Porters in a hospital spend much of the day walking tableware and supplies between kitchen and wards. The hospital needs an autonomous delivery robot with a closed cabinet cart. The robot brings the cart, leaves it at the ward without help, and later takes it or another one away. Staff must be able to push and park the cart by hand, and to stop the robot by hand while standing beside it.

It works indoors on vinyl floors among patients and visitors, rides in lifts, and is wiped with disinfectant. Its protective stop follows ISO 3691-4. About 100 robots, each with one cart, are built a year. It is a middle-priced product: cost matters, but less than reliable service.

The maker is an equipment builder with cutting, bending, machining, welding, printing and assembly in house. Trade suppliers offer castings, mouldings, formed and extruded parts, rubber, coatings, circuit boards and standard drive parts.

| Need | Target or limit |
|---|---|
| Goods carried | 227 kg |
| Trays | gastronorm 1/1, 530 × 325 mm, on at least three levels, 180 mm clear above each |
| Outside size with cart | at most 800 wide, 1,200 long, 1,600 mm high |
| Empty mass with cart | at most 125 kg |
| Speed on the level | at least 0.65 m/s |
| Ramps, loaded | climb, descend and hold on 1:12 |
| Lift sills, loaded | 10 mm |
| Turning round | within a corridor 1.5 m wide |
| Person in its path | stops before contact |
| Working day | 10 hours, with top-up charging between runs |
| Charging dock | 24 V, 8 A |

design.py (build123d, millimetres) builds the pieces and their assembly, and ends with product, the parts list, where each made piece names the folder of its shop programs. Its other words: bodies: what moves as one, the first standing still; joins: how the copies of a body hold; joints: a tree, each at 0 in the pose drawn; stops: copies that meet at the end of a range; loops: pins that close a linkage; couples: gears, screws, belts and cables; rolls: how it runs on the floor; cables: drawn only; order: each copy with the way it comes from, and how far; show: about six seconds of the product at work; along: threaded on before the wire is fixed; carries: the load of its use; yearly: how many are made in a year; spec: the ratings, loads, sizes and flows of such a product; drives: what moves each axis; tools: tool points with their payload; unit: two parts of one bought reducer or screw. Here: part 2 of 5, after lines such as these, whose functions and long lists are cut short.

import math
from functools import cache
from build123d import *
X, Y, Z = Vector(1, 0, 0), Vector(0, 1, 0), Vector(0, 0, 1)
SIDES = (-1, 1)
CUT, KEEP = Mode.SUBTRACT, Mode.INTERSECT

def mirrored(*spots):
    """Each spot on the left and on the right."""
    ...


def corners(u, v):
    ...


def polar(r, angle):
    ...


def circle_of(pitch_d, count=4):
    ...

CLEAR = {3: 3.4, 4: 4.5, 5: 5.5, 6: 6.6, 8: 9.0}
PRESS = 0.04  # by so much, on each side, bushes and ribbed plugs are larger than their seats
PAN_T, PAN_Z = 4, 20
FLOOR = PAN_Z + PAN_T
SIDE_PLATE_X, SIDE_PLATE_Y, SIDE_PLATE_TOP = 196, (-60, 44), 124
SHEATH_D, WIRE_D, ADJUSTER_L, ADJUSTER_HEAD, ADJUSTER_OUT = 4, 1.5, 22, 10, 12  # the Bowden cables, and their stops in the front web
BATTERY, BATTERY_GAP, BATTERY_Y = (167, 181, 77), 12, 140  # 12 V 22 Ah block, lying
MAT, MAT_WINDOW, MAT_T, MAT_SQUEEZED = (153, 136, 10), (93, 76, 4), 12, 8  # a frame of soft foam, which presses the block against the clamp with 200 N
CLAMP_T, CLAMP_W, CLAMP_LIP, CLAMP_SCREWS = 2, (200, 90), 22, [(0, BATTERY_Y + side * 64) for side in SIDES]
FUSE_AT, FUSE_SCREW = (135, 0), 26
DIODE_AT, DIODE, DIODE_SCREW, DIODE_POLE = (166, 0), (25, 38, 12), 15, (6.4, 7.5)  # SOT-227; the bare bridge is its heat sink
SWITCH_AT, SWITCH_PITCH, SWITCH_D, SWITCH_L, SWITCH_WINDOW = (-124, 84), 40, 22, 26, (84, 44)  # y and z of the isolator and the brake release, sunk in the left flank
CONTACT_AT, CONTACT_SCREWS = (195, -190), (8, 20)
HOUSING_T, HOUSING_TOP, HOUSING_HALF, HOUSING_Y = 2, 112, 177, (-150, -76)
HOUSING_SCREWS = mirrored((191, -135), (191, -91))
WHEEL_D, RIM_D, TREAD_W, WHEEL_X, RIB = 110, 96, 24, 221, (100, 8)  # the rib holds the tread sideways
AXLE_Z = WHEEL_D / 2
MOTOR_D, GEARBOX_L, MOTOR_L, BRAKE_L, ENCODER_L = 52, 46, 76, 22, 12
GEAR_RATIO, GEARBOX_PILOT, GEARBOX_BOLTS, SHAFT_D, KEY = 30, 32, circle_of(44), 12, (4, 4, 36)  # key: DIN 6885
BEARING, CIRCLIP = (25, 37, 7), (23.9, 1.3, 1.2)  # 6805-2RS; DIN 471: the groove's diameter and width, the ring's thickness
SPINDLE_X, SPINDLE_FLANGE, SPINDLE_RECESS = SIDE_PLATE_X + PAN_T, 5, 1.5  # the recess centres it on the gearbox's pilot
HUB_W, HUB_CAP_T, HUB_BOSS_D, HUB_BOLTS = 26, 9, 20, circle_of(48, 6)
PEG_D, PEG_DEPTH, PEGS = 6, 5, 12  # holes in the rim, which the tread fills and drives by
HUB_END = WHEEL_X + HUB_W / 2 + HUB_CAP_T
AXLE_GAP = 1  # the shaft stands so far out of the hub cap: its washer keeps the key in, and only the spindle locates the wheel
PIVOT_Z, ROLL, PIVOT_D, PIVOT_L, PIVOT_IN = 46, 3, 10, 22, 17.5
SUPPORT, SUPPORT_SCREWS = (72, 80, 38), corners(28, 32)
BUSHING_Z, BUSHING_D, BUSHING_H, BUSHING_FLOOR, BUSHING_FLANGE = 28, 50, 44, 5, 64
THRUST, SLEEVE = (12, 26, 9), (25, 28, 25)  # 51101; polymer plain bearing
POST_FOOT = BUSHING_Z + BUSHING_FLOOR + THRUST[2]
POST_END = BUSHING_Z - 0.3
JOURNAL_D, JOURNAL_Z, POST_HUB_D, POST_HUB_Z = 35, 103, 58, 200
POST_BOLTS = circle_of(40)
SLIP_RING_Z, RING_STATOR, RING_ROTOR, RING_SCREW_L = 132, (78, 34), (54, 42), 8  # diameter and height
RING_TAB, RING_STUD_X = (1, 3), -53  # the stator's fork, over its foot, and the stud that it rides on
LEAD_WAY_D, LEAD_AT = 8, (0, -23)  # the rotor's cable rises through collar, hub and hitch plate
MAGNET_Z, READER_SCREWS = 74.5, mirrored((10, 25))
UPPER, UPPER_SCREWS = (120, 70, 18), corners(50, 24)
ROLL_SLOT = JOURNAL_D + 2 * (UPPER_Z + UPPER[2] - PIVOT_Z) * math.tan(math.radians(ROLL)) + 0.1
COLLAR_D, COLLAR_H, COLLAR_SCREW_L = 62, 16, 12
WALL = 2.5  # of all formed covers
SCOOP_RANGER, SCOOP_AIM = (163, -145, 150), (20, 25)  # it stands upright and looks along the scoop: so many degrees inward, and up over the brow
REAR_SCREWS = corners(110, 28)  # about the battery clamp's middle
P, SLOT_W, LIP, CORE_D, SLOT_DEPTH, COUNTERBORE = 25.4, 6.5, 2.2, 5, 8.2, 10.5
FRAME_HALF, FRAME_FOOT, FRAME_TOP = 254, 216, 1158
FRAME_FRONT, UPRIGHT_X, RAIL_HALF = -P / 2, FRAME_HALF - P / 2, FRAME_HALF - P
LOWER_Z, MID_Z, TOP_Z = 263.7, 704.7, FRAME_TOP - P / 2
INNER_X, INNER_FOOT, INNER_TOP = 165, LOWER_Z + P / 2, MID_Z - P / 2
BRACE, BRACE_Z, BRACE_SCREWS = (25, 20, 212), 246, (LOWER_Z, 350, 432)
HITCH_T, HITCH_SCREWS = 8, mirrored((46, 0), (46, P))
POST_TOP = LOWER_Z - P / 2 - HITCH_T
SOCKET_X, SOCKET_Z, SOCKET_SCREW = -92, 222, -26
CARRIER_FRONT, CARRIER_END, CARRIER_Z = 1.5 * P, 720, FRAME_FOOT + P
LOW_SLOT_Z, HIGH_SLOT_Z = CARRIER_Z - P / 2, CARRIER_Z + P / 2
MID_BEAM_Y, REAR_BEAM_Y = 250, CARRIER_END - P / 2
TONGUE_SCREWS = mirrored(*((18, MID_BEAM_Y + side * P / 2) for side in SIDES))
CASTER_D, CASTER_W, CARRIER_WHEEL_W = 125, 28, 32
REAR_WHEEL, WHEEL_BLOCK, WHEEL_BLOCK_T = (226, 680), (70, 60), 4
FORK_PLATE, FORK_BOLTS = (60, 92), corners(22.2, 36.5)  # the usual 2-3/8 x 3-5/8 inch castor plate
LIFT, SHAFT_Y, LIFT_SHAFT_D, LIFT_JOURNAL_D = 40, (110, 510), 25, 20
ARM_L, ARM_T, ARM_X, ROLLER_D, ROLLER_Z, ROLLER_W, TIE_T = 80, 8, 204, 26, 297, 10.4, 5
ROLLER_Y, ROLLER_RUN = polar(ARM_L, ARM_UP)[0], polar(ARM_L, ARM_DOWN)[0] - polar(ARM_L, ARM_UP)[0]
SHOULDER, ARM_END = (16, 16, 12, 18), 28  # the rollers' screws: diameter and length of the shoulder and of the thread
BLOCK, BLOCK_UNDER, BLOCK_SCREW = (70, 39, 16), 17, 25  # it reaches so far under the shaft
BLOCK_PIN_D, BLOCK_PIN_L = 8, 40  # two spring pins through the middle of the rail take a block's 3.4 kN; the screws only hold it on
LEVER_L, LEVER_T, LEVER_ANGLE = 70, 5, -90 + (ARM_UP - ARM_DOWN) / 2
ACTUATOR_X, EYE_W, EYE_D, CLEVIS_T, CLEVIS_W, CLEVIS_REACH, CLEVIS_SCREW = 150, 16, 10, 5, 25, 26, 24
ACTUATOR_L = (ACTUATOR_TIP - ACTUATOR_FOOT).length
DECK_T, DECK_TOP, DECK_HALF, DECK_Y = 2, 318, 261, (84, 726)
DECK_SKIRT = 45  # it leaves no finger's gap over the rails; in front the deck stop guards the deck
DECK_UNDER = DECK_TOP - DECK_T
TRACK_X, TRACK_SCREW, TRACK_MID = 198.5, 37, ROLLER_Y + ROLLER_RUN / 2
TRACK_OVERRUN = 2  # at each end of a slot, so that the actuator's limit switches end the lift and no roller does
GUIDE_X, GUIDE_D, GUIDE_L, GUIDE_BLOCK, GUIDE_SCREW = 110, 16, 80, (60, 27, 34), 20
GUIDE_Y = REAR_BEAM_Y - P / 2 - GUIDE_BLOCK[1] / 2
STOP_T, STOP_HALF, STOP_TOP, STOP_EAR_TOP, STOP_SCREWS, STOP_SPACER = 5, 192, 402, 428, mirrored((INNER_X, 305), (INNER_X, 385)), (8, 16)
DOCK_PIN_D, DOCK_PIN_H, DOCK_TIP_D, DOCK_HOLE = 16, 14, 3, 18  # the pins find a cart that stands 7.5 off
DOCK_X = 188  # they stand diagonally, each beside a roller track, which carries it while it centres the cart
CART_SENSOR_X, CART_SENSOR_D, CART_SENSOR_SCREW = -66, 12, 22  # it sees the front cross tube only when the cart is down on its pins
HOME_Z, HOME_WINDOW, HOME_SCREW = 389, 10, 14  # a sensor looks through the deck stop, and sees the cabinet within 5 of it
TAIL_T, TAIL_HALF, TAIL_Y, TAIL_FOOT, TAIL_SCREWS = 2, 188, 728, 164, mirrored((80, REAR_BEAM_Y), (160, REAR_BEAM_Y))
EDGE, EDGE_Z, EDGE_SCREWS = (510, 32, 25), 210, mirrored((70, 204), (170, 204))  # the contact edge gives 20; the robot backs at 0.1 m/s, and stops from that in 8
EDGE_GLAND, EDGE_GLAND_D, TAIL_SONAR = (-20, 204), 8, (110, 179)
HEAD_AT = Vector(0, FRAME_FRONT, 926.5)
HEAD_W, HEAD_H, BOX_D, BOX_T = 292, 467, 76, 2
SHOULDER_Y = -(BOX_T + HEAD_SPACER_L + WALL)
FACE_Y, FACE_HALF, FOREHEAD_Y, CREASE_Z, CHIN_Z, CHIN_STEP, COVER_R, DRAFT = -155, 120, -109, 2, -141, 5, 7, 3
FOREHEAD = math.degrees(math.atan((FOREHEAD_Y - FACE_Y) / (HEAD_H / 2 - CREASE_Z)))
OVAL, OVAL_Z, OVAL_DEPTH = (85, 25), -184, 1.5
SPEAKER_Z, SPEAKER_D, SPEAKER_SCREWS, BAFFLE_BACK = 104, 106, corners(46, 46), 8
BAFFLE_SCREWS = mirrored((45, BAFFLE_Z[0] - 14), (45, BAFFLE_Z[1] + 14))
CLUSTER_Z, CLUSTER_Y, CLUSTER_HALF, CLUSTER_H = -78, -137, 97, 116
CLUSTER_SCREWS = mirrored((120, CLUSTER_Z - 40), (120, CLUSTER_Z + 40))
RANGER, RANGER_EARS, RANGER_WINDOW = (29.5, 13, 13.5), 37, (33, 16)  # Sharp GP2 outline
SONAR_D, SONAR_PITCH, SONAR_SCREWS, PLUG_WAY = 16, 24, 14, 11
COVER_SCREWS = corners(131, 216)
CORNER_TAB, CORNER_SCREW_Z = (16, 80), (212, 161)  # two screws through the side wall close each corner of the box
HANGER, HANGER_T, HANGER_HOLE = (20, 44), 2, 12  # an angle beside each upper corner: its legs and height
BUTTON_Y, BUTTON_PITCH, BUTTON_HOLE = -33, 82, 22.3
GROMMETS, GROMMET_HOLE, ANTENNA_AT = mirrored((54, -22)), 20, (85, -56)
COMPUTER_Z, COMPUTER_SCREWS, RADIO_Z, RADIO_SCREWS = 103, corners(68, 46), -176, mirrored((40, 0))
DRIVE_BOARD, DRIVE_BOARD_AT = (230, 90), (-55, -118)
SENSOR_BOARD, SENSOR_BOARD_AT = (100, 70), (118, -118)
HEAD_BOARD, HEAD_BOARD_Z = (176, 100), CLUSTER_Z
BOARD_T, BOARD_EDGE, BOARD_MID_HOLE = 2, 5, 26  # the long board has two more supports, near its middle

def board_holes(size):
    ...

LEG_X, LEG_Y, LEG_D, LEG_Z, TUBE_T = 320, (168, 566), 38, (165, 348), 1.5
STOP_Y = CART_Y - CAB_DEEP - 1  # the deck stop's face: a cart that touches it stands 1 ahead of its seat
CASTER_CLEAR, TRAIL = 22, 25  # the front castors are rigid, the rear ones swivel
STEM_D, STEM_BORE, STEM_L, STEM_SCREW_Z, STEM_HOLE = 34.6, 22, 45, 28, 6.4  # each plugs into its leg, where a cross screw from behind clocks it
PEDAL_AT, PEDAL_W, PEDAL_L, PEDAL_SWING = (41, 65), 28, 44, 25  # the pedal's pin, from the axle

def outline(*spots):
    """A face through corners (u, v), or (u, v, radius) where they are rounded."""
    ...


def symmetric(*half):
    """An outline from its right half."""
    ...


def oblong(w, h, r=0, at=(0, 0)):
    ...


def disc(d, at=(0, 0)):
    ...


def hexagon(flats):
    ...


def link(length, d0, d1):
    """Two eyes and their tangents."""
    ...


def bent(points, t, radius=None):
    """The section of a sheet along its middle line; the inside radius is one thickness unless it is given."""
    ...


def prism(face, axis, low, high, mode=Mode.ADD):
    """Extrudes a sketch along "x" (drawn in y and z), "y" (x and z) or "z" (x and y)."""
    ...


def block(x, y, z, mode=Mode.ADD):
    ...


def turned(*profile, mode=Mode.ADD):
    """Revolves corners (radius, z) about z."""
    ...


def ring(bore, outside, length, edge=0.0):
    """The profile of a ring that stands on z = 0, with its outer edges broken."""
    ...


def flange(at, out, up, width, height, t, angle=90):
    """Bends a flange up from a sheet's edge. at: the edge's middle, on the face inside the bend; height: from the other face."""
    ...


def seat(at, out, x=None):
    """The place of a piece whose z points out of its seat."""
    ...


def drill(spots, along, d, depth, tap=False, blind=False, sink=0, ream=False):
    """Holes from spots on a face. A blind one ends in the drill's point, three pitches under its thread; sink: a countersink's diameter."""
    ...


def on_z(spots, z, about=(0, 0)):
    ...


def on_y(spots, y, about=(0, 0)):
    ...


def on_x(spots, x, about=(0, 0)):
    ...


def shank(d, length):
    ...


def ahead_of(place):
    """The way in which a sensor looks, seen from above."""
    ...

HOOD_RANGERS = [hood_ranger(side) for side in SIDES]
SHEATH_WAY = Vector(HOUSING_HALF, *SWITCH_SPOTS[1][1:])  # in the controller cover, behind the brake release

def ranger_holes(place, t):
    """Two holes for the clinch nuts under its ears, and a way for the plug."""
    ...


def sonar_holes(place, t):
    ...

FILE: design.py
def make_controller_cover():
    leg, top, foot = HOUSING_HALF - HOUSING_T / 2, HOUSING_TOP - HOUSING_T / 2, FLOOR + HOUSING_T / 2
    with BuildPart() as cover:
        prism(bent([(-leg - 24, foot), (-leg, foot), (-leg, top), (leg, top), (leg, foot), (leg + 24, foot)], HOUSING_T), "y", *HOUSING_Y)
        for place in HOOD_RANGERS:
            t, up, ahead, wide = HOUSING_T, SCOOP_AIM[1], ahead_of(place), 20
            middle = place * Pos(0, 0, -t / 2)
            below = (middle.position.Z - top) / polar(1, up)[0]  # from the ranger down its tab to the bend
            edge = (middle * Pos(-below, 0)).position - ahead * 1.5 * t * math.tan(math.radians(45 + up / 2)) + Z * t / 2
            extrude(Plane(origin=edge, x_dir=ahead, z_dir=Z) * oblong(12, wide, at=(-6, 0)), amount=-t)
            flange(edge, ahead, Z, wide, below + RANGER_EARS / 2 + 7 + t / 2, t, 90 + up)
            ranger_holes(place, HOUSING_T)
        for k in range(-4, 5):  # vents
            prism(oblong(8, 44, 3.9, (22 * k, sum(HOUSING_Y) / 2)), "z", HOUSING_TOP - HOUSING_T, HOUSING_TOP, CUT)
        drill(on_z(HOUSING_SCREWS, FLOOR), Z, CLEAR[4], HOUSING_T)
        drill([SHEATH_WAY], -X, GROMMET_HOLE, HOUSING_T)
    return cover.part


def make_battery_mat():
    with BuildPart() as mat:
        prism(oblong(*MAT), "z", 0, MAT_T)
        prism(oblong(*MAT_WINDOW), "z", 0, MAT_T, CUT)
    return mat.part


def make_battery_clamp():
    """A cross with a lip on each side of the blocks; its corners leave the terminals free."""
    t, (wide, deep) = CLAMP_T, CLAMP_W
    end, side_y = BATTERY[0] + BATTERY_GAP / 2, BATTERY[1] / 2 + 0.5 - t
    with BuildPart() as clamp:
        prism(symmetric((wide / 2, -side_y), (wide / 2, -deep / 2, 10), (end, -deep / 2), (end, deep / 2), (wide / 2, deep / 2, 10), (wide / 2, side_y)), "z", 0, t)
        for side in SIDES:
            flange((side * end, 0, 0), X * side, -Z, deep, CLAMP_LIP, t)
            flange((0, side * side_y, 0), Y * side, -Z, wide, CLAMP_LIP, t)
        drill(on_z(CLAMP_SCREWS, 0, (0, -BATTERY_Y)), Z, CLEAR[4], t)
        drill(on_z(REAR_SCREWS, 0), Z, 4, t)
    return clamp.part


BATTERY_LUG = (BATTERY[0] - 9, BATTERY[1] / 2 - 12, BATTERY[2] - 8)


def make_battery():
    """Lying on its side, with the terminals toward +x."""
    long, wide, high = BATTERY
    with BuildPart() as battery:
        prism(oblong(wide, high, 4, (0, high / 2)), "x", 0, long)
        for side in SIDES:
            block((long - 18, long), (side * (wide / 2 - 24), side * wide / 2), (high - 26, high), CUT)
            block((long - 18, long - 3), (side * BATTERY_LUG[1] - 6, side * BATTERY_LUG[1] + 6), (BATTERY_LUG[2] - 2, BATTERY_LUG[2]))
    return battery.part


def make_fuse_holder():
    with BuildPart() as holder:
        prism(oblong(22, 2 * FUSE_SCREW + 12, 5), "z", 0, 3)
        prism(oblong(22, 38, 3), "z", 3, 22)
        drill(on_z([(0, -FUSE_SCREW), (0, FUSE_SCREW)], 0), Z, CLEAR[4], 3)
    return holder.part


def make_charging_diode():
    wide, long, high = DIODE
    with BuildPart() as module:
        prism(oblong(wide, long, 5), "z", 0, 2)
        prism(oblong(wide, 2 * DIODE_SCREW - 8.4, 1), "z", 2, high - 2)
        for pole in corners(*DIODE_POLE):
            prism(disc(6.5, pole), "z", high - 2, high)
        drill(on_z([(0, side * DIODE_SCREW) for side in SIDES], 0), Z, CLEAR[4], 2)
    return module.part


SWITCH_BARREL = [(0, -SWITCH_L), (SWITCH_D / 2 - 1, -SWITCH_L), (SWITCH_D / 2 - 1, -12), (SWITCH_D / 2, -12), (SWITCH_D / 2, 0), (15, 0), (14, 3)]


def make_isolator():
    with BuildPart() as isolator:
        turned(*SWITCH_BARREL, (9, 3), (9, 12, 2), (0, 12))
    return isolator.part


def make_brake_release():
    with BuildPart() as body:
        turned(*SWITCH_BARREL, (4.05, 3), (4.05, -14), (0, -14))
    return body.part


def make_release_knob():
    with BuildPart() as knob:
        turned((0, -13.9), (4, -13.9), (4, 3.1), (12, 3.1), (12, 5), (0, 5))
        prism(oblong(8, 34, 3.5), "z", 5, 15)
    return knob.part


def make_cable_adjuster():
    """A Bowden cable's sheath ends in its head; only the wire goes on through its thread."""
    with BuildPart() as adjuster:
        turned(*shank(6, ADJUSTER_L), (3, 0), (0, 0))
        prism(hexagon(8), "z", 0, ADJUSTER_HEAD)
        drill([(0, 0, ADJUSTER_HEAD)], -Z, SHEATH_D + 0.2, ADJUSTER_HEAD - 2)
        drill([(0, 0, ADJUSTER_HEAD)], -Z, WIRE_D + 0.5, ADJUSTER_HEAD + ADJUSTER_L)
    return adjuster.part


def make_charging_contact():
    with BuildPart() as contact:
        block((-10, 10), (0, CONTACT_SCREWS[1] + 7), (0, 3))
        block((-10, 10), (-14, 2), (0, 30))
        prism(outline((-14, 6), (-19, 12, 3), (-19, 22, 3), (-14, 28)), "x", -6, 6)  # the sprung tongue
        drill(on_z([(0, y) for y in CONTACT_SCREWS], 0), Z, CLEAR[4], 3)
    return contact.part


def make_board(size):
    with BuildPart() as board:
        prism(oblong(*size, 3), "z", 0, BOARD_T)
        drill(on_z(board_holes(size), 0), Z, 3.2, BOARD_T)
    return board.part


def make_drive_board():
    return make_board(DRIVE_BOARD)


def make_sensor_board():
    return make_board(SENSOR_BOARD)


def make_head_board():
    return make_board(HEAD_BOARD)


# ---------------------------------------------------------------- tractor: drive units; z points out along the axle, from the gearbox's face

MOTOR_FACE, BRAKE_FACE, ENCODER_FACE = -GEARBOX_L, -GEARBOX_L - MOTOR_L, -GEARBOX_L - MOTOR_L - BRAKE_L
SHAFT_END, PILOT_L = HUB_END + AXLE_GAP - SIDE_PLATE_X, PAN_T + SPINDLE_RECESS - 0.3
RELEASE_LEVER, RELEASE_ARM = (BRAKE_FACE - 10, BRAKE_FACE - 4), 34
SHEATH_STOPS = mirrored((SIDE_PLATE_X + sum(RELEASE_LEVER) / 2, AXLE_Z + RELEASE_ARM))  # x and z, in line with the levers' eyes


def make_gearbox():
    with BuildPart() as gearbox:
        turned((6.05, PILOT_L), (GEARBOX_PILOT / 2, PILOT_L), (GEARBOX_PILOT / 2, 0), (MOTOR_D / 2, 0), (MOTOR_D / 2, MOTOR_FACE), (4.1, MOTOR_FACE), (4.1, MOTOR_FACE + 4),
               (19, MOTOR_FACE + 4), (19, -18), (6.05, -18))
        drill(on_z(GEARBOX_BOLTS, 0), -Z, 5, 13)
    return gearbox.part


def make_gearbox_output():
    with BuildPart() as shaft:
        turned((0, -30), (18.5, -30), (18.5, -18.1), (SHAFT_D / 2 - 0.01, -18.1), (SHAFT_D / 2 - 0.01, SHAFT_END - 0.5), (SHAFT_D / 2 - 0.5, SHAFT_END), (0, SHAFT_END))
        block((SHAFT_D / 2 - 2.5, 7), (-KEY[0] / 2, KEY[0] / 2), (SHAFT_END - KEY[2], SHAFT_END), CUT)
        drill([(0, 0, SHAFT_END)], -Z, 5, 14)
    return shaft.part


def make_gearbox_input():
    with BuildPart() as stage:
        turned((3, MOTOR_FACE + 4.1), (18.5, MOTOR_FACE + 4.1), (18.5, -30.1), (3, -30.1))
    return stage.part


def make_motor_stator():
    with BuildPart() as stator:
        turned((4.03, MOTOR_FACE), (MOTOR_D / 2 - 1, MOTOR_FACE), (MOTOR_D / 2, MOTOR_FACE - 1), (MOTOR_D / 2, BRAKE_FACE + 1), (MOTOR_D / 2 - 1, BRAKE_FACE), (4.03, BRAKE_FACE),
               (4.03, BRAKE_FACE + 8), (15.4, BRAKE_FACE + 8), (15.4, MOTOR_FACE - 8), (4.03, MOTOR_FACE - 8))
        block((-7, 7), (MOTOR_D / 2 - 2, MOTOR_D / 2 + 5), (BRAKE_FACE + 6, BRAKE_FACE + 22))  # the lead's socket
    return stator.part


def make_motor_rotor():
    with BuildPart() as rotor:
        turned((0, -31), (3, -31), (3, MOTOR_FACE + 4.1), (4, MOTOR_FACE + 4.1), (4, MOTOR_FACE - 8.1), (15, MOTOR_FACE - 8.1), (15, BRAKE_FACE + 8.1), (4, BRAKE_FACE + 8.1), (4, ENCODER_FACE - 8), (0, ENCODER_FACE - 8))
    return rotor.part


def make_motor_brake():
    with BuildPart() as brake:
        turned((4.2, BRAKE_FACE), (23, BRAKE_FACE), (23, ENCODER_FACE + 1), (22, ENCODER_FACE), (4.2, ENCODER_FACE))
        block((-2, 2), (22, RELEASE_ARM + 4), RELEASE_LEVER)  # the hand release, which a Bowden cable pulls
        drill([(-2, RELEASE_ARM, sum(RELEASE_LEVER) / 2)], X, WIRE_D + 0.5, 4)
    return brake.part


def make_motor_encoder():
    with BuildPart() as encoder:
        turned((4.2, ENCODER_FACE), (19, ENCODER_FACE), (19, ENCODER_FACE - ENCODER_L), (0, ENCODER_FACE - ENCODER_L), (0, ENCODER_FACE - 9), (4.2, ENCODER_FACE - 9))
        block((-8, 8), (16, 25), (ENCODER_FACE - 10, ENCODER_FACE - 2))
    return encoder.part


def make_key():
    with BuildPart() as key:
        block((0, KEY[1]), (-KEY[0] / 2, KEY[0] / 2), (0, KEY[2]))
    return key.part


HUB_IN = WHEEL_X - HUB_W / 2 - SPINDLE_X
OUTER_SEAT = HUB_W - BEARING[2] - 4
CIRCLIP_Z, SPINDLE_BORE = HUB_IN + OUTER_SEAT + BEARING[2], HUB_BOSS_D + 1
RECESS_R, JOURNAL_R = GEARBOX_PILOT / 2 + 0.02, BEARING[0] / 2 - 0.007  # g6: the inner rings stand still under the load, and slide on
SPINDLE_PROFILE = [(SPINDLE_BORE / 2, SPINDLE_RECESS), (RECESS_R, SPINDLE_RECESS), (RECESS_R, 0.3), (RECESS_R + 0.3, 0), (29, 0), (29, SPINDLE_FLANGE - 0.5), (28.5, SPINDLE_FLANGE), (14, SPINDLE_FLANGE), (14, HUB_IN),
                   (JOURNAL_R, HUB_IN), (JOURNAL_R, HUB_IN + HUB_W - 1.1), (JOURNAL_R - 0.5, HUB_IN + HUB_W - 0.6), (SPINDLE_BORE / 2, HUB_IN + HUB_W - 0.6)]


def make_spindle():
    with BuildPart() as spindle:
        turned(*SPINDLE_PROFILE)
        turned(*((r, CIRCLIP_Z + z) for r, z in ring(CIRCLIP[0], BEARING[1], CIRCLIP[1])), mode=CUT)
        drill(on_z(GEARBOX_BOLTS, SPINDLE_FLANGE), -Z, CLEAR[5], SPINDLE_FLANGE, sink=11.2)
    return spindle.part


SEAT_R = BEARING[1] / 2 - 0.007  # the seats are N7, as the load turns with the ring
RIB_PROFILE = [(RIM_D / 2, -RIB[1] / 2), (RIB[0] / 2, -RIB[1] / 2), (RIB[0] / 2, RIB[1] / 2), (RIM_D / 2, RIB[1] / 2)]
WHEEL_PROFILE = [(SEAT_R + 0.5, 0), (RIM_D / 2 - 1, 0), (RIM_D / 2, 1), *((r, z + HUB_W / 2) for r, z in RIB_PROFILE), (RIM_D / 2, HUB_W - 1), (RIM_D / 2 - 1, HUB_W), (SEAT_R + 0.5, HUB_W),
                 (SEAT_R, HUB_W - 0.5), (SEAT_R, OUTER_SEAT), (SEAT_R - 1.5, OUTER_SEAT), (SEAT_R - 1.5, BEARING[2]), (SEAT_R, BEARING[2]), (SEAT_R, 0.5)]


def peg_holes(z):
    """Each hole's spot on the rib, and the way into it."""
    return [(Vector(*spot, z), -Vector(*spot).normalized()) for spot in circle_of(RIB[0], PEGS)]


def make_wheel_disc():
    with BuildPart() as wheel:
        turned(*WHEEL_PROFILE)
        drill(on_z(HUB_BOLTS, HUB_W), -Z, 4, 10, tap=True, blind=True)
        for spot, way in peg_holes(HUB_W / 2):
            drill([spot], way, PEG_D, PEG_DEPTH, blind=True)
    return wheel.part


def make_tread():
    r, half = WHEEL_D / 2, TREAD_W / 2
    with BuildPart() as tread:
        with BuildSketch(Plane.XZ):
            with BuildLine():
                Polyline((RIM_D / 2 + 1.5, half), (RIM_D / 2, half), *RIB_PROFILE[::-1], (RIM_D / 2, -half), (RIM_D / 2 + 1.5, -half))
                ThreePointArc((RIM_D / 2 + 1.5, -half), (r, 0), (RIM_D / 2 + 1.5, half))
            make_face()
        revolve(axis=Axis.Z)
        peg = Solid.revolve(Plane.XZ * outline((0, -0.5), (PEG_D / 2, -0.5), (PEG_D / 2, PEG_DEPTH), (0, PEG_DEPTH + 0.3 * PEG_D)), 360, Axis.Z)
        add([seat(spot, way) * peg for spot, way in peg_holes(0)])
    return tread.part


HUB_BOSS_L = KEY[2] - HUB_CAP_T - AXLE_GAP  # the boss reaches into the spindle, as far as the key does
HUB_CAP_PROFILE = [(SHAFT_D / 2, 0.5 - HUB_BOSS_L), (SHAFT_D / 2 + 0.5, -HUB_BOSS_L), (HUB_BOSS_D / 2 - 0.5, -HUB_BOSS_L), (HUB_BOSS_D / 2, 0.5 - HUB_BOSS_L), (HUB_BOSS_D / 2, 0), (29, 0), (29, 3.5), (28.5, 4),
                   (12, 4), (12, HUB_CAP_T - 0.5), (11.5, HUB_CAP_T), (SHAFT_D / 2, HUB_CAP_T)]
KEYWAY_W, KEYWAY_TO = KEY[0], SHAFT_D / 2 + 1.8  # JS9, as the drive reverses


def make_hub_cap():
    with BuildPart() as cap:
        turned(*HUB_CAP_PROFILE)
        block((0, KEYWAY_TO), (-KEYWAY_W / 2, KEYWAY_W / 2), (-HUB_BOSS_L, HUB_CAP_T), CUT)
        drill(on_z(HUB_BOLTS, 4), -Z, CLEAR[4], 4)
    return cap.part


# ---------------------------------------------------------------- swivel post and roll joint


def support_pocket():
    return oblong(BUSHING_D + 7, BUSHING_D + 0.4, BUSHING_D / 2 - 1)


def make_lower_support():
    wide, deep, high = SUPPORT
    with BuildPart() as support:
        prism(oblong(wide, deep, 3), "z", 0, high)
        prism(support_pocket(), "z", 0, high, CUT)
        drill(on_z(SUPPORT_SCREWS, 0), Z, 6, 14, tap=True, blind=True)
        drill([(0, -deep / 2, PIVOT_Z - FLOOR)], Y, PIVOT_D - 0.02, deep, ream=True)  # a press fit for the pins
    return support.part


def roll_slot():
    return oblong(ROLL_SLOT, JOURNAL_D + 0.2, JOURNAL_D / 2)


def make_upper_support():
    with BuildPart() as support:
        prism(oblong(*UPPER[:2], 8), "z", 0, UPPER[2])
        prism(roll_slot(), "z", 0, UPPER[2], CUT)
        drill(on_z([*UPPER_SCREWS, (RING_STUD_X, 0)], UPPER[2]), -Z, CLEAR[6], UPPER[2])  # the fifth clears the stud's head
    return support.part


THRUST_SEAT = THRUST[1] / 2 + 0.05  # it takes the lower washer only
BUSHING_PROFILE = [(6.5, 0), (BUSHING_D / 2 - 1, 0), (BUSHING_D / 2, 1), (BUSHING_D / 2, BUSHING_H - 6), (BUSHING_FLANGE / 2, BUSHING_H - 6), (BUSHING_FLANGE / 2, BUSHING_H),
                   (SLEEVE[1] / 2 + 0.5, BUSHING_H), (SLEEVE[1] / 2, BUSHING_H - 0.5), (SLEEVE[1] / 2, BUSHING_FLOOR + 3), (THRUST_SEAT, BUSHING_FLOOR + 3), (THRUST_SEAT, BUSHING_FLOOR), (6.5, BUSHING_FLOOR)]


def make_bushing():
    with BuildPart() as bushing:
        turned(*BUSHING_PROFILE)
        drill([(0, -BUSHING_D / 2, PIVOT_Z - BUSHING_Z)], Y, PIVOT_D + 0.05, BUSHING_D, ream=True)
        drill(on_z(READER_SCREWS, BUSHING_H), -Z, 3, 6, tap=True)
    return bushing.part


# The post stands on z = 0; the foot runs in the sleeve (25 e8), the spigot in the thrust bearing.
POST_PROFILE = [(r, z - POST_END) for r, z in (
    (0, POST_END), (THRUST[0] / 2 - 0.5, POST_END), (THRUST[0] / 2, POST_END + 0.5), (THRUST[0] / 2, POST_FOOT), (SLEEVE[0] / 2 - 1, POST_FOOT), (SLEEVE[0] / 2 - 0.03, POST_FOOT + 1),
    (SLEEVE[0] / 2 - 0.03, JOURNAL_Z), (JOURNAL_D / 2 - 0.8, JOURNAL_Z), (JOURNAL_D / 2, JOURNAL_Z + 0.8), (JOURNAL_D / 2, POST_HUB_Z), (POST_HUB_D / 2 - 1, POST_HUB_Z), (POST_HUB_D / 2, POST_HUB_Z + 1),
    (POST_HUB_D / 2, POST_TOP), (0, POST_TOP))]


def make_post():
    top = POST_TOP - POST_END
    with BuildPart() as post:
        turned(*POST_PROFILE)
        drill([(0, 0, 0)], Z, 6, 14, tap=True, blind=True)
        drill(on_z(POST_BOLTS, top), -Z, 8, 14, tap=True, blind=True)
        drill(on_z([LEAD_AT], top), -Z, LEAD_WAY_D, POST_TOP - POST_HUB_Z)
    return post.part


COLLAR_PROFILE = ring(JOURNAL_D + 0.1, COLLAR_D, COLLAR_H, 1)


def make_collar():
    with BuildPart() as collar:
        turned(*COLLAR_PROFILE)
        drill([(0, COLLAR_D / 2, COLLAR_H / 2)], -Y, 4, (COLLAR_D - JOURNAL_D) / 2 + 0.2, tap=True)
        drill(on_z([LEAD_AT], COLLAR_H), -Z, LEAD_WAY_D, COLLAR_H)
    return collar.part


RING_SCREW_Z = (RING_STATOR[1] + RING_ROTOR[1]) / 2
RING_SCREWS = [Vector(*polar(RING_ROTOR[0] / 2, angle), RING_SCREW_Z) for angle in (45, 135)]


def toward_axis(spot):
    return -Vector(spot.X, spot.Y).normalized()


def make_slip_ring_rotor():
    with BuildPart() as rotor:
        turned(*ring(JOURNAL_D + 0.1, *RING_ROTOR, 0.5))
        for spot in RING_SCREWS:
            drill([spot], toward_axis(spot), 4, (RING_ROTOR[0] - JOURNAL_D) / 2 + 0.2)
    return rotor.part


def make_slip_ring_stator():
    """Its fork keeps it from turning, and lets the post lean."""
    with BuildPart() as stator:
        turned(*ring(RING_ROTOR[0] + 0.1, *RING_STATOR, 1))
        prism(oblong(26, 14, 2, (RING_STUD_X + 4, 0)), "z", *RING_TAB)
        prism(oblong(24, 4.4, 2.1, (RING_STUD_X - 4, 0)), "z", *RING_TAB, CUT)
    return stator.part


def make_swivel_reader():
    with BuildPart() as reader:
        block((-15, 15), (20.5, 30), (0, 2))
        block((-6, 6), (JOURNAL_D / 2 + 0.5, 30), (0, 9))
        drill(on_z(READER_SCREWS, 0), Z, CLEAR[3], 2)
    return reader.part


# ---------------------------------------------------------------- frame: each profile runs along z from 0, its cells side by side along y


def profile_section(cells, closed=False):
    """The slotted section. closed: a skin covers the slot toward -y."""
    half, shift = P / 2, P * (cells - 1) / 2
    room = [(-7.4, half - LIP), (-7.4, 9), (-2.9, half - SLOT_DEPTH), (2.9, half - SLOT_DEPTH), (7.4, 9), (7.4, half - LIP)]
    slot = [(-SLOT_W / 2, half + 1), (-SLOT_W / 2, half - LIP), *room, (SLOT_W / 2, half - LIP), (SLOT_W / 2, half + 1)]
    middles = [P * k - shift for k in range(cells)]
    with BuildSketch() as section:
        RectangleRounded(P, P * cells, 1.5)
        for y, turn in [*((y, turn) for y in middles for turn in (90, 270)), (shift, 0), (-shift, 180)]:
            add(Pos(0, y) * Rot(0, 0, turn) * outline(*(room if closed and turn == 180 else slot)), mode=CUT)
        with Locations([(0, y) for y in middles]):
            Circle(CORE_D / 2, mode=CUT)
        if cells == 2:
            add(symmetric((2.9, -8.2), (8, -3.1), (10.5, -3.1), (10.5, 3.1), (8, 3.1), (2.9, 8.2)), mode=CUT)
    return section.sketch.face()


def cores(cells, z):
    return [(0, P * k - P * (cells - 1) / 2, z) for k in range(cells)]


def tap_ends(cells, length, both=True):
    drill(cores(cells, 0), Z, 6, 20, tap=True)
    if both:
        drill(cores(cells, length), -Z, 6, 20, tap=True)


def cross_holes(spots):
    """Counterbored down to the core, on which the screws' heads bear; from both sides, so that one piece serves left and right."""
    for side in SIDES:
        drill(on_x(spots, side * P / 2), -X * side, COUNTERBORE, SLOT_DEPTH)
    drill(on_x(spots, P / 2), -X, CLEAR[6], P)


FRAME_SCREWS = [(0, LOWER_Z), (P, LOWER_Z), (0, MID_Z), (0, TOP_Z)]


def make_upright():
    with BuildPart() as upright:
        prism(profile_section(2), "z", 0, FRAME_TOP - FRAME_FOOT)
        cross_holes([(y - P / 2, z - FRAME_FOOT) for y, z in FRAME_SCREWS])
        for d, depth in ((COUNTERBORE, SLOT_DEPTH), (CLEAR[6], 2 * P)):
            drill(on_y([(0, LOW_SLOT_Z), (0, HIGH_SLOT_Z)], -P, (0, -FRAME_FOOT)), Y, d, depth)
    return upright.part


def make_cross_rail():
    with BuildPart() as rail:
        prism(profile_section(1), "z", 0, 2 * RAIL_HALF)
        tap_ends(1, 2 * RAIL_HALF)
    return rail.part


def make_cross_beam():
    with BuildPart() as beam:
        prism(profile_section(2), "z", 0, 2 * RAIL_HALF)
        tap_ends(2, 2 * RAIL_HALF)
    return beam.part


def make_inner_upright():
    with BuildPart() as upright:
        prism(profile_section(1, closed=True), "z", 0, INNER_TOP - INNER_FOOT)
        drill([(0, -P / 2, z - INNER_FOOT) for z in BRACE_SCREWS[1:]], Y, CLEAR[6], LIP)
    return upright.part


BEAM_SCREWS = [(MID_BEAM_Y - P / 2, LOW_SLOT_Z), (MID_BEAM_Y + P / 2, LOW_SLOT_Z), (REAR_BEAM_Y, LOW_SLOT_Z), (REAR_BEAM_Y, HIGH_SLOT_Z)]

BLOCK_SCREWS = [(y + side * BLOCK_SCREW, LOW_SLOT_Z) for y in SHAFT_Y for side in SIDES]
BLOCK_PINS = [(y, CARRIER_Z) for y, _ in BLOCK_SCREWS]
RAIL_SCREW_HOLES = [(CARRIER_Z - z, y - CARRIER_FRONT) for y, z in BEAM_SCREWS + BLOCK_SCREWS]
RAIL_PIN_HOLES = [(0, y - CARRIER_FRONT) for y, _ in BLOCK_PINS]


def make_carrier_rail():
    with BuildPart() as rail:
        prism(profile_section(2), "z", 0, CARRIER_END - CARRIER_FRONT)
        tap_ends(2, 0, both=False)
        cross_holes(RAIL_SCREW_HOLES)
        drill(on_x(RAIL_PIN_HOLES, P / 2), -X, BLOCK_PIN_D, P)
    return rail.part


def make_end_cap():
    with BuildPart() as cap:
        prism(oblong(P, 2 * P, 1.5), "z", 0, 2)
        for (x, y, _), d in zip(cores(2, 0), (CORE_D + 2 * PRESS, CORE_D - 0.6)):  # one peg grips, the other guides
            prism(disc(d, (x, y)), "z", -8, 0)
    return cap.part


def make_brace():
    wide, deep, high = BRACE
    with BuildPart() as brace:
        block((-wide / 2, wide / 2), (-deep, 0), (0, high))
        spots = [(0, -deep, z - BRACE_Z) for z in BRACE_SCREWS]
        drill(spots, Y, 11, 7)
        drill(spots, Y, CLEAR[6], deep)
    return brace.part


def make_hitch_plate():
    """Its tongue reaches back to the middle beam, and so takes the pitching moment of driving and braking."""
    with BuildPart() as plate:
        prism(symmetric((22, -33, 8), (36, FRAME_FRONT, 6), (58, FRAME_FRONT, 4), (58, CARRIER_FRONT, 20), (30, MID_BEAM_Y - P, 20), (30, MID_BEAM_Y + P, 6)), "z", 0, HITCH_T)
        drill(on_z(HITCH_SCREWS + TONGUE_SCREWS, 0), Z, CLEAR[6], HITCH_T)
        drill(on_z([LEAD_AT], 0), Z, LEAD_WAY_D + 1, HITCH_T)
        drill(on_z(POST_BOLTS, HITCH_T), -Z, CLEAR[8], HITCH_T, sink=18)
    return plate.part


def make_harness_socket():
    """It hangs from z = 0."""
    drop = SOCKET_Z - LOWER_Z + P / 2
    with BuildPart() as socket:
        block((SOCKET_SCREW - 9, 10), (-10, 10), (-3, 0))
        block((-8, 8), (-10, 10), (drop, 0))
        prism(disc(32, (0, drop)), "y", -16, 22)
        prism(disc(22, (0, drop)), "y", -16, -12, CUT)
        drill([(SOCKET_SCREW, 0, 0)], -Z, CLEAR[6], 3)
    return socket.part


# ---------------------------------------------------------------- carrier wheels and casters

FORK_H, FORK_HALF, FORK_T, CARRIER_FORK_T = FRAME_FOOT - WHEEL_BLOCK[1], 23, 3, 4
WHEEL_BLOCK_SCREWS = corners(UPRIGHT_X - REAR_WHEEL[0], REAR_BEAM_Y - REAR_WHEEL[1])  # two go into the rail and one into the rear beam; the fourth hole serves the other side


def make_wheel_block():
    (wide, high), half, t = WHEEL_BLOCK, FORK_PLATE[1] / 2, WHEEL_BLOCK_T
    with BuildPart() as tube:
        prism(oblong(wide, high, at=(0, high / 2)), "y", -half, half)
        prism(oblong(wide - 2 * t, high - 2 * t, at=(0, high / 2)), "y", -half, half, CUT)
        drill(on_z(WHEEL_BLOCK_SCREWS, high), -Z, CLEAR[6], t)
        drill(on_z(WHEEL_BLOCK_SCREWS, 0), Z, 8, t)  # for the key
        drill(on_z(FORK_BOLTS, 0), Z, CLEAR[6], t)
    return tube.part


def fork_legs(high, ahead, half_top, t=FORK_T):
    """Two legs and the axle bolt, about the wheel's middle."""
    for side in SIDES:
        prism(outline((ahead - half_top, high), (-13, -13, 11), (13, -13, 11), (ahead + half_top, high)), "x", *sorted((side * FORK_HALF, side * (FORK_HALF - t))))
    prism(disc(10), "x", -FORK_HALF - 9, FORK_HALF + 9)
    for side in SIDES:
        prism(hexagon(15), "x", *sorted((side * FORK_HALF, side * (FORK_HALF + 6))))


def make_rigid_fork():
    high, t = FORK_H - CASTER_D / 2, CARRIER_FORK_T
    with BuildPart() as fork:
        prism(oblong(*FORK_PLATE, 6), "z", high - t, high)
        fork_legs(high - t, 0, 30, t)
        drill(on_z(FORK_BOLTS, high), -Z, CLEAR[6], t)
    return fork.part


@cache
def make_caster_wheel(width=CASTER_W, fork_t=FORK_T):
    r, half, hub = CASTER_D / 2, width / 2, FORK_HALF - fork_t - 0.2
    with BuildPart() as wheel:
        side = [(5.05, hub), (13, hub), (15, half - 2), (20, half - 6), (r - 20, half - 6), (r - 16, half), (r, half, 11)]
        turned(*side, *((u, -v, *rest) for u, v, *rest in side[::-1]))
    return wheel.part


CASTER_HIGH = LEG_Z[0] - CASTER_CLEAR - CASTER_D / 2  # from the axle to the leg


def plug_stem(foot):
    """It stands in the leg, with a thread for the cross screw."""
    turned((STEM_BORE / 2, foot), (STEM_D / 2, foot), (STEM_D / 2, foot + STEM_L - 1), (STEM_D / 2 - 1, foot + STEM_L), (STEM_BORE / 2, foot + STEM_L))
    drill([(0, STEM_D / 2, foot + STEM_SCREW_Z)], -Y, 6, STEM_D / 2)


def make_leg_fork():
    """The front castor's fork is a plain U, right under the leg."""
    with BuildPart() as fork:
        fork_legs(CASTER_HIGH - 2 * FORK_T, 0, 30)
        middle = FORK_HALF - FORK_T / 2
        prism(bent([(-middle, CASTER_HIGH - 2 * FORK_T - 0.1), (-middle, CASTER_HIGH - FORK_T / 2), (middle, CASTER_HIGH - FORK_T / 2), (middle, CASTER_HIGH - 2 * FORK_T - 0.1)], FORK_T, 1), "y", -30, 30)
        plug_stem(CASTER_HIGH)
    return fork.part


def make_caster_fork():
    top = CASTER_HIGH - 5
    with BuildPart() as fork:
        prism(oblong(2 * FORK_HALF, 46, 0, (0, TRAIL)), "z", top - FORK_T, top)
        fork_legs(top - FORK_T, TRAIL, 23)
        prism(disc(4, PEDAL_AT), "x", -FORK_HALF, FORK_HALF)
        drill([(0, TRAIL, top)], -Z, 14.1, FORK_T)
    return fork.part


def make_caster_stem():
    with BuildPart() as stem:
        turned((0, -10), (10, -10), (10, -8.1), (7, -8.1), (7, -4.9), (19, -4.9), (21, -3.5), (21, -1.5), (19, 0), (0, 0))
        plug_stem(0)
    return stem.part


def make_caster_pedal():
    """About its pin."""
    pin = Vector(*PEDAL_AT)
    shoe = Rot(0, 0, math.degrees(math.atan2(-pin.Y, -pin.X)) + 12) * link(13.1, 9, 4)
    with BuildPart() as pedal:
        prism(shoe, "x", -PEDAL_W / 2, PEDAL_W / 2)
        prism(Rot(0, 0, -PEDAL_SWING) * link(PEDAL_L, 9, 4), "x", -PEDAL_W / 2, PEDAL_W / 2)
        prism(disc(8), "x", FORK_T + 0.2 - FORK_HALF, FORK_HALF - FORK_T - 0.2)
        drill([(-FORK_HALF, 0, 0)], X, 4.1, 2 * FORK_HALF)
    return pedal.part


# ---------------------------------------------------------------- tail

TAIL_SONARS = [seat((x, TAIL_Y, z), Y, -X * math.copysign(1, x)) for x, z in mirrored(TAIL_SONAR)]


def make_tail_bracket():
    y, z = TAIL_Y - TAIL_T / 2, FRAME_FOOT - TAIL_T / 2
    with BuildPart() as bracket:
        prism(bent([(REAR_BEAM_Y - P / 2, z), (y, z), (y, TAIL_FOOT)], TAIL_T), "x", -TAIL_HALF, TAIL_HALF)
        drill(on_z(TAIL_SCREWS, FRAME_FOOT), -Z, CLEAR[6], TAIL_T)
        drill(on_y(EDGE_SCREWS, TAIL_Y), -Y, CLEAR[4], TAIL_T)
        drill(on_y([EDGE_GLAND], TAIL_Y), -Y, EDGE_GLAND_D + 1, TAIL_T)
        for place in TAIL_SONARS:
            sonar_holes(place, TAIL_T)
    return bracket.part


def make_tail_edge():
    """A rubber profile on an aluminium rail, whose back lies on y = 0."""
    long, deep, high = EDGE
    with BuildPart() as edge:
        prism(outline((0, EDGE_Z - high / 2), (deep, EDGE_Z - high / 2, 12), (deep, EDGE_Z + high / 2, 12), (0, EDGE_Z + high / 2)), "x", -long / 2, long / 2)
        prism(disc(EDGE_GLAND_D, EDGE_GLAND), "y", -6, 0)
        drill(on_y(EDGE_SCREWS, 0), Y, 4, 8)
    return edge.part


# ---------------------------------------------------------------- lift

LIFT_SHAFT_HALF, BUSH = RAIL_HALF - 0.6, (20, 23, 15)
LIFT_SHAFT_PROFILE = [(r, LIFT_SHAFT_HALF + z) for r, z in (
    (0, -LIFT_SHAFT_HALF), (LIFT_JOURNAL_D / 2 - 0.6, -LIFT_SHAFT_HALF), (LIFT_JOURNAL_D / 2 - 0.04, 0.6 - LIFT_SHAFT_HALF), (LIFT_JOURNAL_D / 2 - 0.04, -ARM_X), (LIFT_SHAFT_D / 2, -ARM_X),
    (LIFT_SHAFT_D / 2, ARM_X), (LIFT_JOURNAL_D / 2 - 0.04, ARM_X), (LIFT_JOURNAL_D / 2 - 0.04, LIFT_SHAFT_HALF - 0.6), (LIFT_JOURNAL_D / 2 - 0.6, LIFT_SHAFT_HALF), (0, LIFT_SHAFT_HALF))]


def make_lift_shaft():
    with BuildPart() as shaft:
        turned(*LIFT_SHAFT_PROFILE)
    return shaft.part


def make_lift_arm():
    with BuildPart() as arm:
        prism(link(ARM_L, 36, ARM_END), "z", 0, ARM_T)
        drill([(0, 0, 0)], Z, LIFT_JOURNAL_D + 0.2, ARM_T)
        drill([(ARM_L, 0, 0)], Z, SHOULDER[2], ARM_T, tap=True)
    return arm.part


def make_lift_lever():
    with BuildPart() as lever:
        prism(link(LEVER_L, 42, 26), "z", 0, LEVER_T)
        drill([(0, 0, 0)], Z, LIFT_SHAFT_D + 0.3, LEVER_T)
        drill([(LEVER_L, 0, 0)], Z, EYE_D + 0.2, LEVER_T)
    return lever.part


def make_tie_bar():
    length = SHAFT_Y[1] - SHAFT_Y[0]
    with BuildPart() as bar:
        prism(link(length, ARM_END, ARM_END), "z", 0, TIE_T)
        drill([(0, 0, 0), (length, 0, 0)], Z, SHOULDER[0] + 0.05, TIE_T, ream=True)
    return bar.part


ROLLER_PROFILE = ring(SHOULDER[0] + 0.05, ROLLER_D, ROLLER_W, 0.5)


def make_lift_roller():
    with BuildPart() as roller:
        turned(*ROLLER_PROFILE)
    return roller.part


def block_outline():
    return oblong(*BLOCK[:2], 4, (0, BLOCK[1] / 2 - BLOCK_UNDER))


def make_bearing_block():
    with BuildPart() as bearing:
        prism(block_outline(), "z", 0, BLOCK[2])
        drill([(0, 0, BLOCK[2])], -Z, BUSH[1], BLOCK[2], ream=True)
        drill(on_z(mirrored((BLOCK_SCREW, 0)), BLOCK[2]), -Z, 6, BLOCK[2], tap=True)
        drill(on_z(mirrored((BLOCK_SCREW, CARRIER_Z - LOW_SLOT_Z)), BLOCK[2]), -Z, BLOCK_PIN_D, BLOCK[2])
    return bearing.part


def make_clevis_half():
    """An angle: its foot lies on z = 0, its ear stands on x = 0."""
    t = CLEVIS_T
    with BuildPart() as angle:
        prism(bent([(t / 2, CLEVIS_REACH + 14), (t / 2, t / 2), (CLEVIS_SCREW + 11, t / 2)], t), "y", -CLEVIS_W / 2, CLEVIS_W / 2)
        drill([(0, 0, CLEVIS_REACH)], X, EYE_D + 0.2, t)
        drill([(CLEVIS_SCREW, 0, 0)], Z, CLEAR[6], t)
    return angle.part


ACTUATOR_TUBE, ROD_L, ROD_TRAVEL = 170, 125, 50


def make_actuator():
    """z runs from the rear eye to the rod's eye; the motor lies beside the tube."""
    with BuildPart() as actuator:
        prism(Rot(0, 0, 90) * link(20, 22, 22), "x", -EYE_W / 2, EYE_W / 2)
        prism(oblong(86, 44, 21, (-21, 0)), "z", 20, 56)
        turned((0, 56), (17, 56), (17, ACTUATOR_TUBE - 2), (15, ACTUATOR_TUBE), (0, ACTUATOR_TUBE))
        prism(disc(40, (-42, 0)), "z", 56, 150)
        drill([(0, 0, ACTUATOR_TUBE)], -Z, 20.1, ACTUATOR_TUBE - ACTUATOR_L + ROD_L + ROD_TRAVEL)
        drill([(-EYE_W / 2, 0, 0)], X, EYE_D + 0.05, EYE_W)
    return actuator.part


def make_actuator_rod():
    with BuildPart() as rod:
        turned((0, -ROD_L), (10, -ROD_L), (10, -26), (0, -26))
        prism(Rot(0, 0, -90) * link(28, 20, 11), "x", -EYE_W / 2, EYE_W / 2)
        drill([(-EYE_W / 2, 0, 0)], X, EYE_D + 0.05, EYE_W)
    return rod.part


TRACK_SCREWS = [(x, y + TRACK_MID + side * TRACK_SCREW) for x, y in mirrored(*((TRACK_X, y) for y in SHAFT_Y)) for side in SIDES]
GUIDE_SPOTS, DOCK_SPOTS = mirrored((GUIDE_X, GUIDE_Y)), [(-DOCK_X, LEG_Y[0]), (DOCK_X, LEG_Y[1])]
CART_SENSOR_AT, CART_SENSOR_SCREWS = (CART_SENSOR_X, LEG_Y[0]), [(0, side * CART_SENSOR_SCREW) for side in SIDES]


def make_deck():
    """Its top lies on z = 0."""
    bend = 2 * DECK_T
    front, rear, half = DECK_Y[0], DECK_Y[1] - bend, DECK_HALF - bend
    with BuildPart() as deck:
        block((-half, half), (front, rear), (-DECK_T, 0))
        for side in SIDES:
            flange((side * half, (front + rear) / 2, -DECK_T), X * side, -Z, rear - front - 2, DECK_SKIRT, DECK_T)
        flange((0, rear, -DECK_T), Y, -Z, 2 * half - 2, DECK_SKIRT, DECK_T)
        for spots, d in ((TRACK_SCREWS + DOCK_SPOTS, 5), (GUIDE_SPOTS, 8)):
            drill(on_z(spots, 0), -Z, CLEAR[d], DECK_T)
        drill(on_z([CART_SENSOR_AT], 0), -Z, CART_SENSOR_D + 1, DECK_T)
        drill(on_z(CART_SENSOR_SCREWS, 0, CART_SENSOR_AT), -Z, CLEAR[3], DECK_T)
    return deck.part


def make_roller_track():
    """Flat in x and y, about the middle of its slot."""
    top = DECK_UNDER - ROLLER_Z
    with BuildPart() as track:
        prism(outline((-TRACK_SCREW - 7, top), (-TRACK_SCREW - 7, -21, 16), (TRACK_SCREW + 7, -21, 16), (TRACK_SCREW + 7, top)), "z", -ARM_T / 2, ARM_T / 2)
        prism(oblong(ROLLER_RUN + ROLLER_D + 2 * TRACK_OVERRUN, ROLLER_D + 0.2, ROLLER_D / 2), "z", -ARM_T / 2, ARM_T / 2, CUT)
        drill([(side * TRACK_SCREW, top, 0) for side in SIDES], -Y, 5, 10, tap=True, blind=True)
    return track.part


GUIDE_PROFILE = [(0, 0), (GUIDE_D / 2 - 1.5, 0), (GUIDE_D / 2 - 0.1, 3), (GUIDE_D / 2 - 0.1, GUIDE_L - 4), (12.5, GUIDE_L - 4), (12.5, GUIDE_L), (0, GUIDE_L)]


def make_guide_pin():
    with BuildPart() as pin:
        turned(*GUIDE_PROFILE)
        drill([(0, 0, GUIDE_L)], -Z, 8, 16, tap=True, blind=True)
    return pin.part


def make_guide_block():
    wide, deep, high = GUIDE_BLOCK
    with BuildPart() as guide:
        prism(oblong(wide, deep, 3), "z", -high / 2, high / 2)
        drill([(0, 0, high / 2)], -Z, GUIDE_D, high)
        drill(on_y(mirrored((GUIDE_SCREW, 0)), -deep / 2), Y, CLEAR[6], deep)
    return guide.part


def make_deck_stop():
    """It stands on the frame. Its lower band, keeps fingers from under the deck: it comes within 3 of the hitch plate and the rails."""
    ear, foot, step, band = (INNER_X + 10, INNER_X - 10), POST_TOP + HITCH_T + 3, CARRIER_Z + P + 3, DECK_TOP + 4
    with BuildPart() as stop:
        prism(symmetric((RAIL_HALF - 3, foot, 3), (RAIL_HALF - 3, step, 2), (DECK_HALF, step, 3), (DECK_HALF, band, 3), (STOP_HALF, band, 3), (STOP_HALF, STOP_TOP, 3),
                        (ear[0], STOP_TOP, 2), (ear[0], STOP_EAR_TOP, 3), (ear[1], STOP_EAR_TOP, 3), (ear[1], STOP_TOP, 2)), "y", -STOP_T, 0)
        drill(on_y(STOP_SCREWS, 0), -Y, CLEAR[6], STOP_T, sink=13.5)
        drill([(0, 0, HOME_Z)], -Y, HOME_WINDOW, STOP_T)
        drill(on_y(mirrored((HOME_SCREW, HOME_Z)), -STOP_T), Y, 3, STOP_T, tap=True)
    return stop.part


def make_stop_spacer():
    with BuildPart() as spacer:
        turned(*ring(*STOP_SPACER, STOP_Y - STOP_T - P / 2))
    return spacer.part


def make_cart_sensor():
    """It hangs under the deck, and its face lies just under the deck's top."""
    with BuildPart() as sensor:
        prism(oblong(16, 2 * CART_SENSOR_SCREW + 10, 3), "z", -10, 0)
        prism(disc(CART_SENSOR_D), "z", 0, DECK_T - 0.5)
        drill(on_z(CART_SENSOR_SCREWS, 0), -Z, 3, 8)
    return sensor.part


def make_home_sensor():
    """Its lens looks toward -z."""
    with BuildPart() as sensor:
        prism(oblong(2 * HOME_SCREW + 8, 14, 2), "z", 0, 6)
        drill([(0, 0, 0)], Z, HOME_WINDOW - 2, 0.5)
        drill(on_z(mirrored((HOME_SCREW, 0)), 0), Z, 3.2, 6)
    return sensor.part


DOCK_PIN_PROFILE = [(0, 0), (DOCK_PIN_D / 2, 0), (DOCK_PIN_D / 2, 4), (DOCK_TIP_D / 2, DOCK_PIN_H), (0, DOCK_PIN_H)]


def make_dock_pin():
    with BuildPart() as pin:
        turned(*DOCK_PIN_PROFILE)
        drill([(0, 0, 0)], Z, 5, 7.5, tap=True, blind=True)
    return pin.part


# ---------------------------------------------------------------- head


def face_y(z):
    """How far forward the head's face stands at this height."""
    return FACE_Y + max(z - CREASE_Z, 0) * math.tan(math.radians(FOREHEAD))


def head_core(profile, top, bottom):
    """The raised middle of the cover, less its rounding; profile: (y, z) down its face."""
    with BuildPart() as core:
        with BuildSketch(Plane.XZ.offset(BOX_D - 10)):
            add(outline((COVER_R - FACE_HALF - 1, bottom), (FACE_HALF + 1 - COVER_R, bottom), (FACE_HALF + 1 - COVER_R, top), (COVER_R - FACE_HALF - 1, top)))
        extrude(amount=100, taper=DRAFT)
        prism(outline((0, profile[0][1]), *profile, (0, profile[-1][1])), "x", -HEAD_W, HEAD_W, KEEP)
    return core.part


@cache
def head_body(inset=0):
    r, top = COVER_R, HEAD_H / 2 - COVER_R
    crease = CREASE_Z - r * math.tan(math.radians(FOREHEAD / 2))
    brow = (FACE_Y + r + (HEAD_H - crease) * math.tan(math.radians(FOREHEAD)), HEAD_H)
    with BuildPart() as tray:
        with BuildSketch(Plane.XZ.offset(BOX_D - 10)):
            Rectangle(HEAD_W - 2 * r + 1, HEAD_H - 2 * r + 1)
        extrude(amount=-SHOULDER_Y - r - BOX_D + 10, taper=DRAFT)
    cores_of_cover = [tray.part, head_core([brow, (FACE_Y + r, crease), (FACE_Y + r, -HEAD_H)], top - 1, CHIN_Z + 2),
                      head_core([(FACE_Y + r + CHIN_STEP, HEAD_H), (FACE_Y + r + CHIN_STEP, -HEAD_H)], CHIN_Z + 40, 1 - top)]
    with BuildPart() as body:
        for core in cores_of_cover:
            add(offset(core, r - inset, kind=Kind.ARC, mode=Mode.PRIVATE))
        chin, dent = FACE_Y + CHIN_STEP + inset, 0.41 * inset
        rims = [Plane(origin=(0, chin + y, OVAL_Z), x_dir=X, z_dir=-Y) * Face(Wire.make_ellipse(OVAL[0] + dent - y, OVAL[1] + dent - y)) for y in (-1, OVAL_DEPTH)]
        loft(rims, ruled=True, mode=CUT)
    return body.part


def cluster(centre, out, across):
    """Places of the rangers round a twin sonar; the sonar's comes last."""
    spot = lambda u, v, x: seat(centre + across * u + Z * v, out, x)
    if abs(out.Y) > 0.5:
        return [spot(0, 31, across), spot(0, -31, across), spot(37, 0, Z), spot(-37, 0, Z), spot(0, 0, across)]
    return [spot(0, 36, across), spot(0, -36, across), spot(18, 0, Z), spot(-2, 0, Z)]


FRONT_CLUSTER = cluster(Vector(0, CLUSTER_Y, CLUSTER_Z), -Y, X)
SIDE_CLUSTERS = [cluster(Vector(side * CLUSTER_HALF, CLUSTER_Y + 28, CLUSTER_Z), X * side, -Y) for side in SIDES]
CLUSTERS = [FRONT_CLUSTER, *SIDE_CLUSTERS]
HEAD_RANGERS, HEAD_SONARS = [place for group in CLUSTERS for place in group[:-1]], [group[-1] for group in CLUSTERS]


def cluster_windows(group):
    """The cover's openings before one cluster, as faces on the sensors' seats."""
    return [place * oblong(*RANGER_WINDOW, 3.5) for place in group[:-1]] + [group[-1] * disc(SONAR_D + 1, (side * SONAR_PITCH / 2, 0)) for side in SIDES]


def make_head_cover():
    with BuildPart() as cover:
        add(head_body())
        add(head_body(WALL), mode=CUT)
        block((-HEAD_W, HEAD_W), (-200, -BOX_D - 0.3), (-HEAD_H, HEAD_H), KEEP)
        for group in CLUSTERS:
            for window in cluster_windows(group):
                extrude(window, amount=26, dir=group[0].z_axis.direction, mode=CUT)
        prism(disc(SPEAKER_D, (0, SPEAKER_Z)), "y", -200, SHOULDER_Y, CUT)
        drill(on_y(COVER_SCREWS, SHOULDER_Y - 3), Y, CLEAR[4], WALL + 3)
    return cover.part


HEAD_NUT_SPOTS = BAFFLE_SCREWS + CLUSTER_SCREWS
HEAD_STANDOFF_SPOTS = on_y(board_holes(HEAD_BOARD), 0, (0, HEAD_BOARD_Z)) + on_y(COMPUTER_SCREWS, 0, (0, COMPUTER_Z))
BUTTON_SPOTS = [(k * BUTTON_PITCH, BUTTON_Y, HEAD_H / 2) for k in (-1, 0, 1)]
CORNER_Y, CORNER_X = CORNER_TAB[0] / 2 - BOX_D, HEAD_W / 2 - BOX_T - 0.1
CORNER_SCREWS = [seat((side * HEAD_W / 2, CORNER_Y, top * z), X * side) for side in SIDES for top in SIDES for z in CORNER_SCREW_Z]
HANGER_SCREWS = [seat((side * (HEAD_W / 2 + HANGER_T), -HANGER_HOLE, TOP_Z - HEAD_AT.Z), X * side) for side in SIDES]
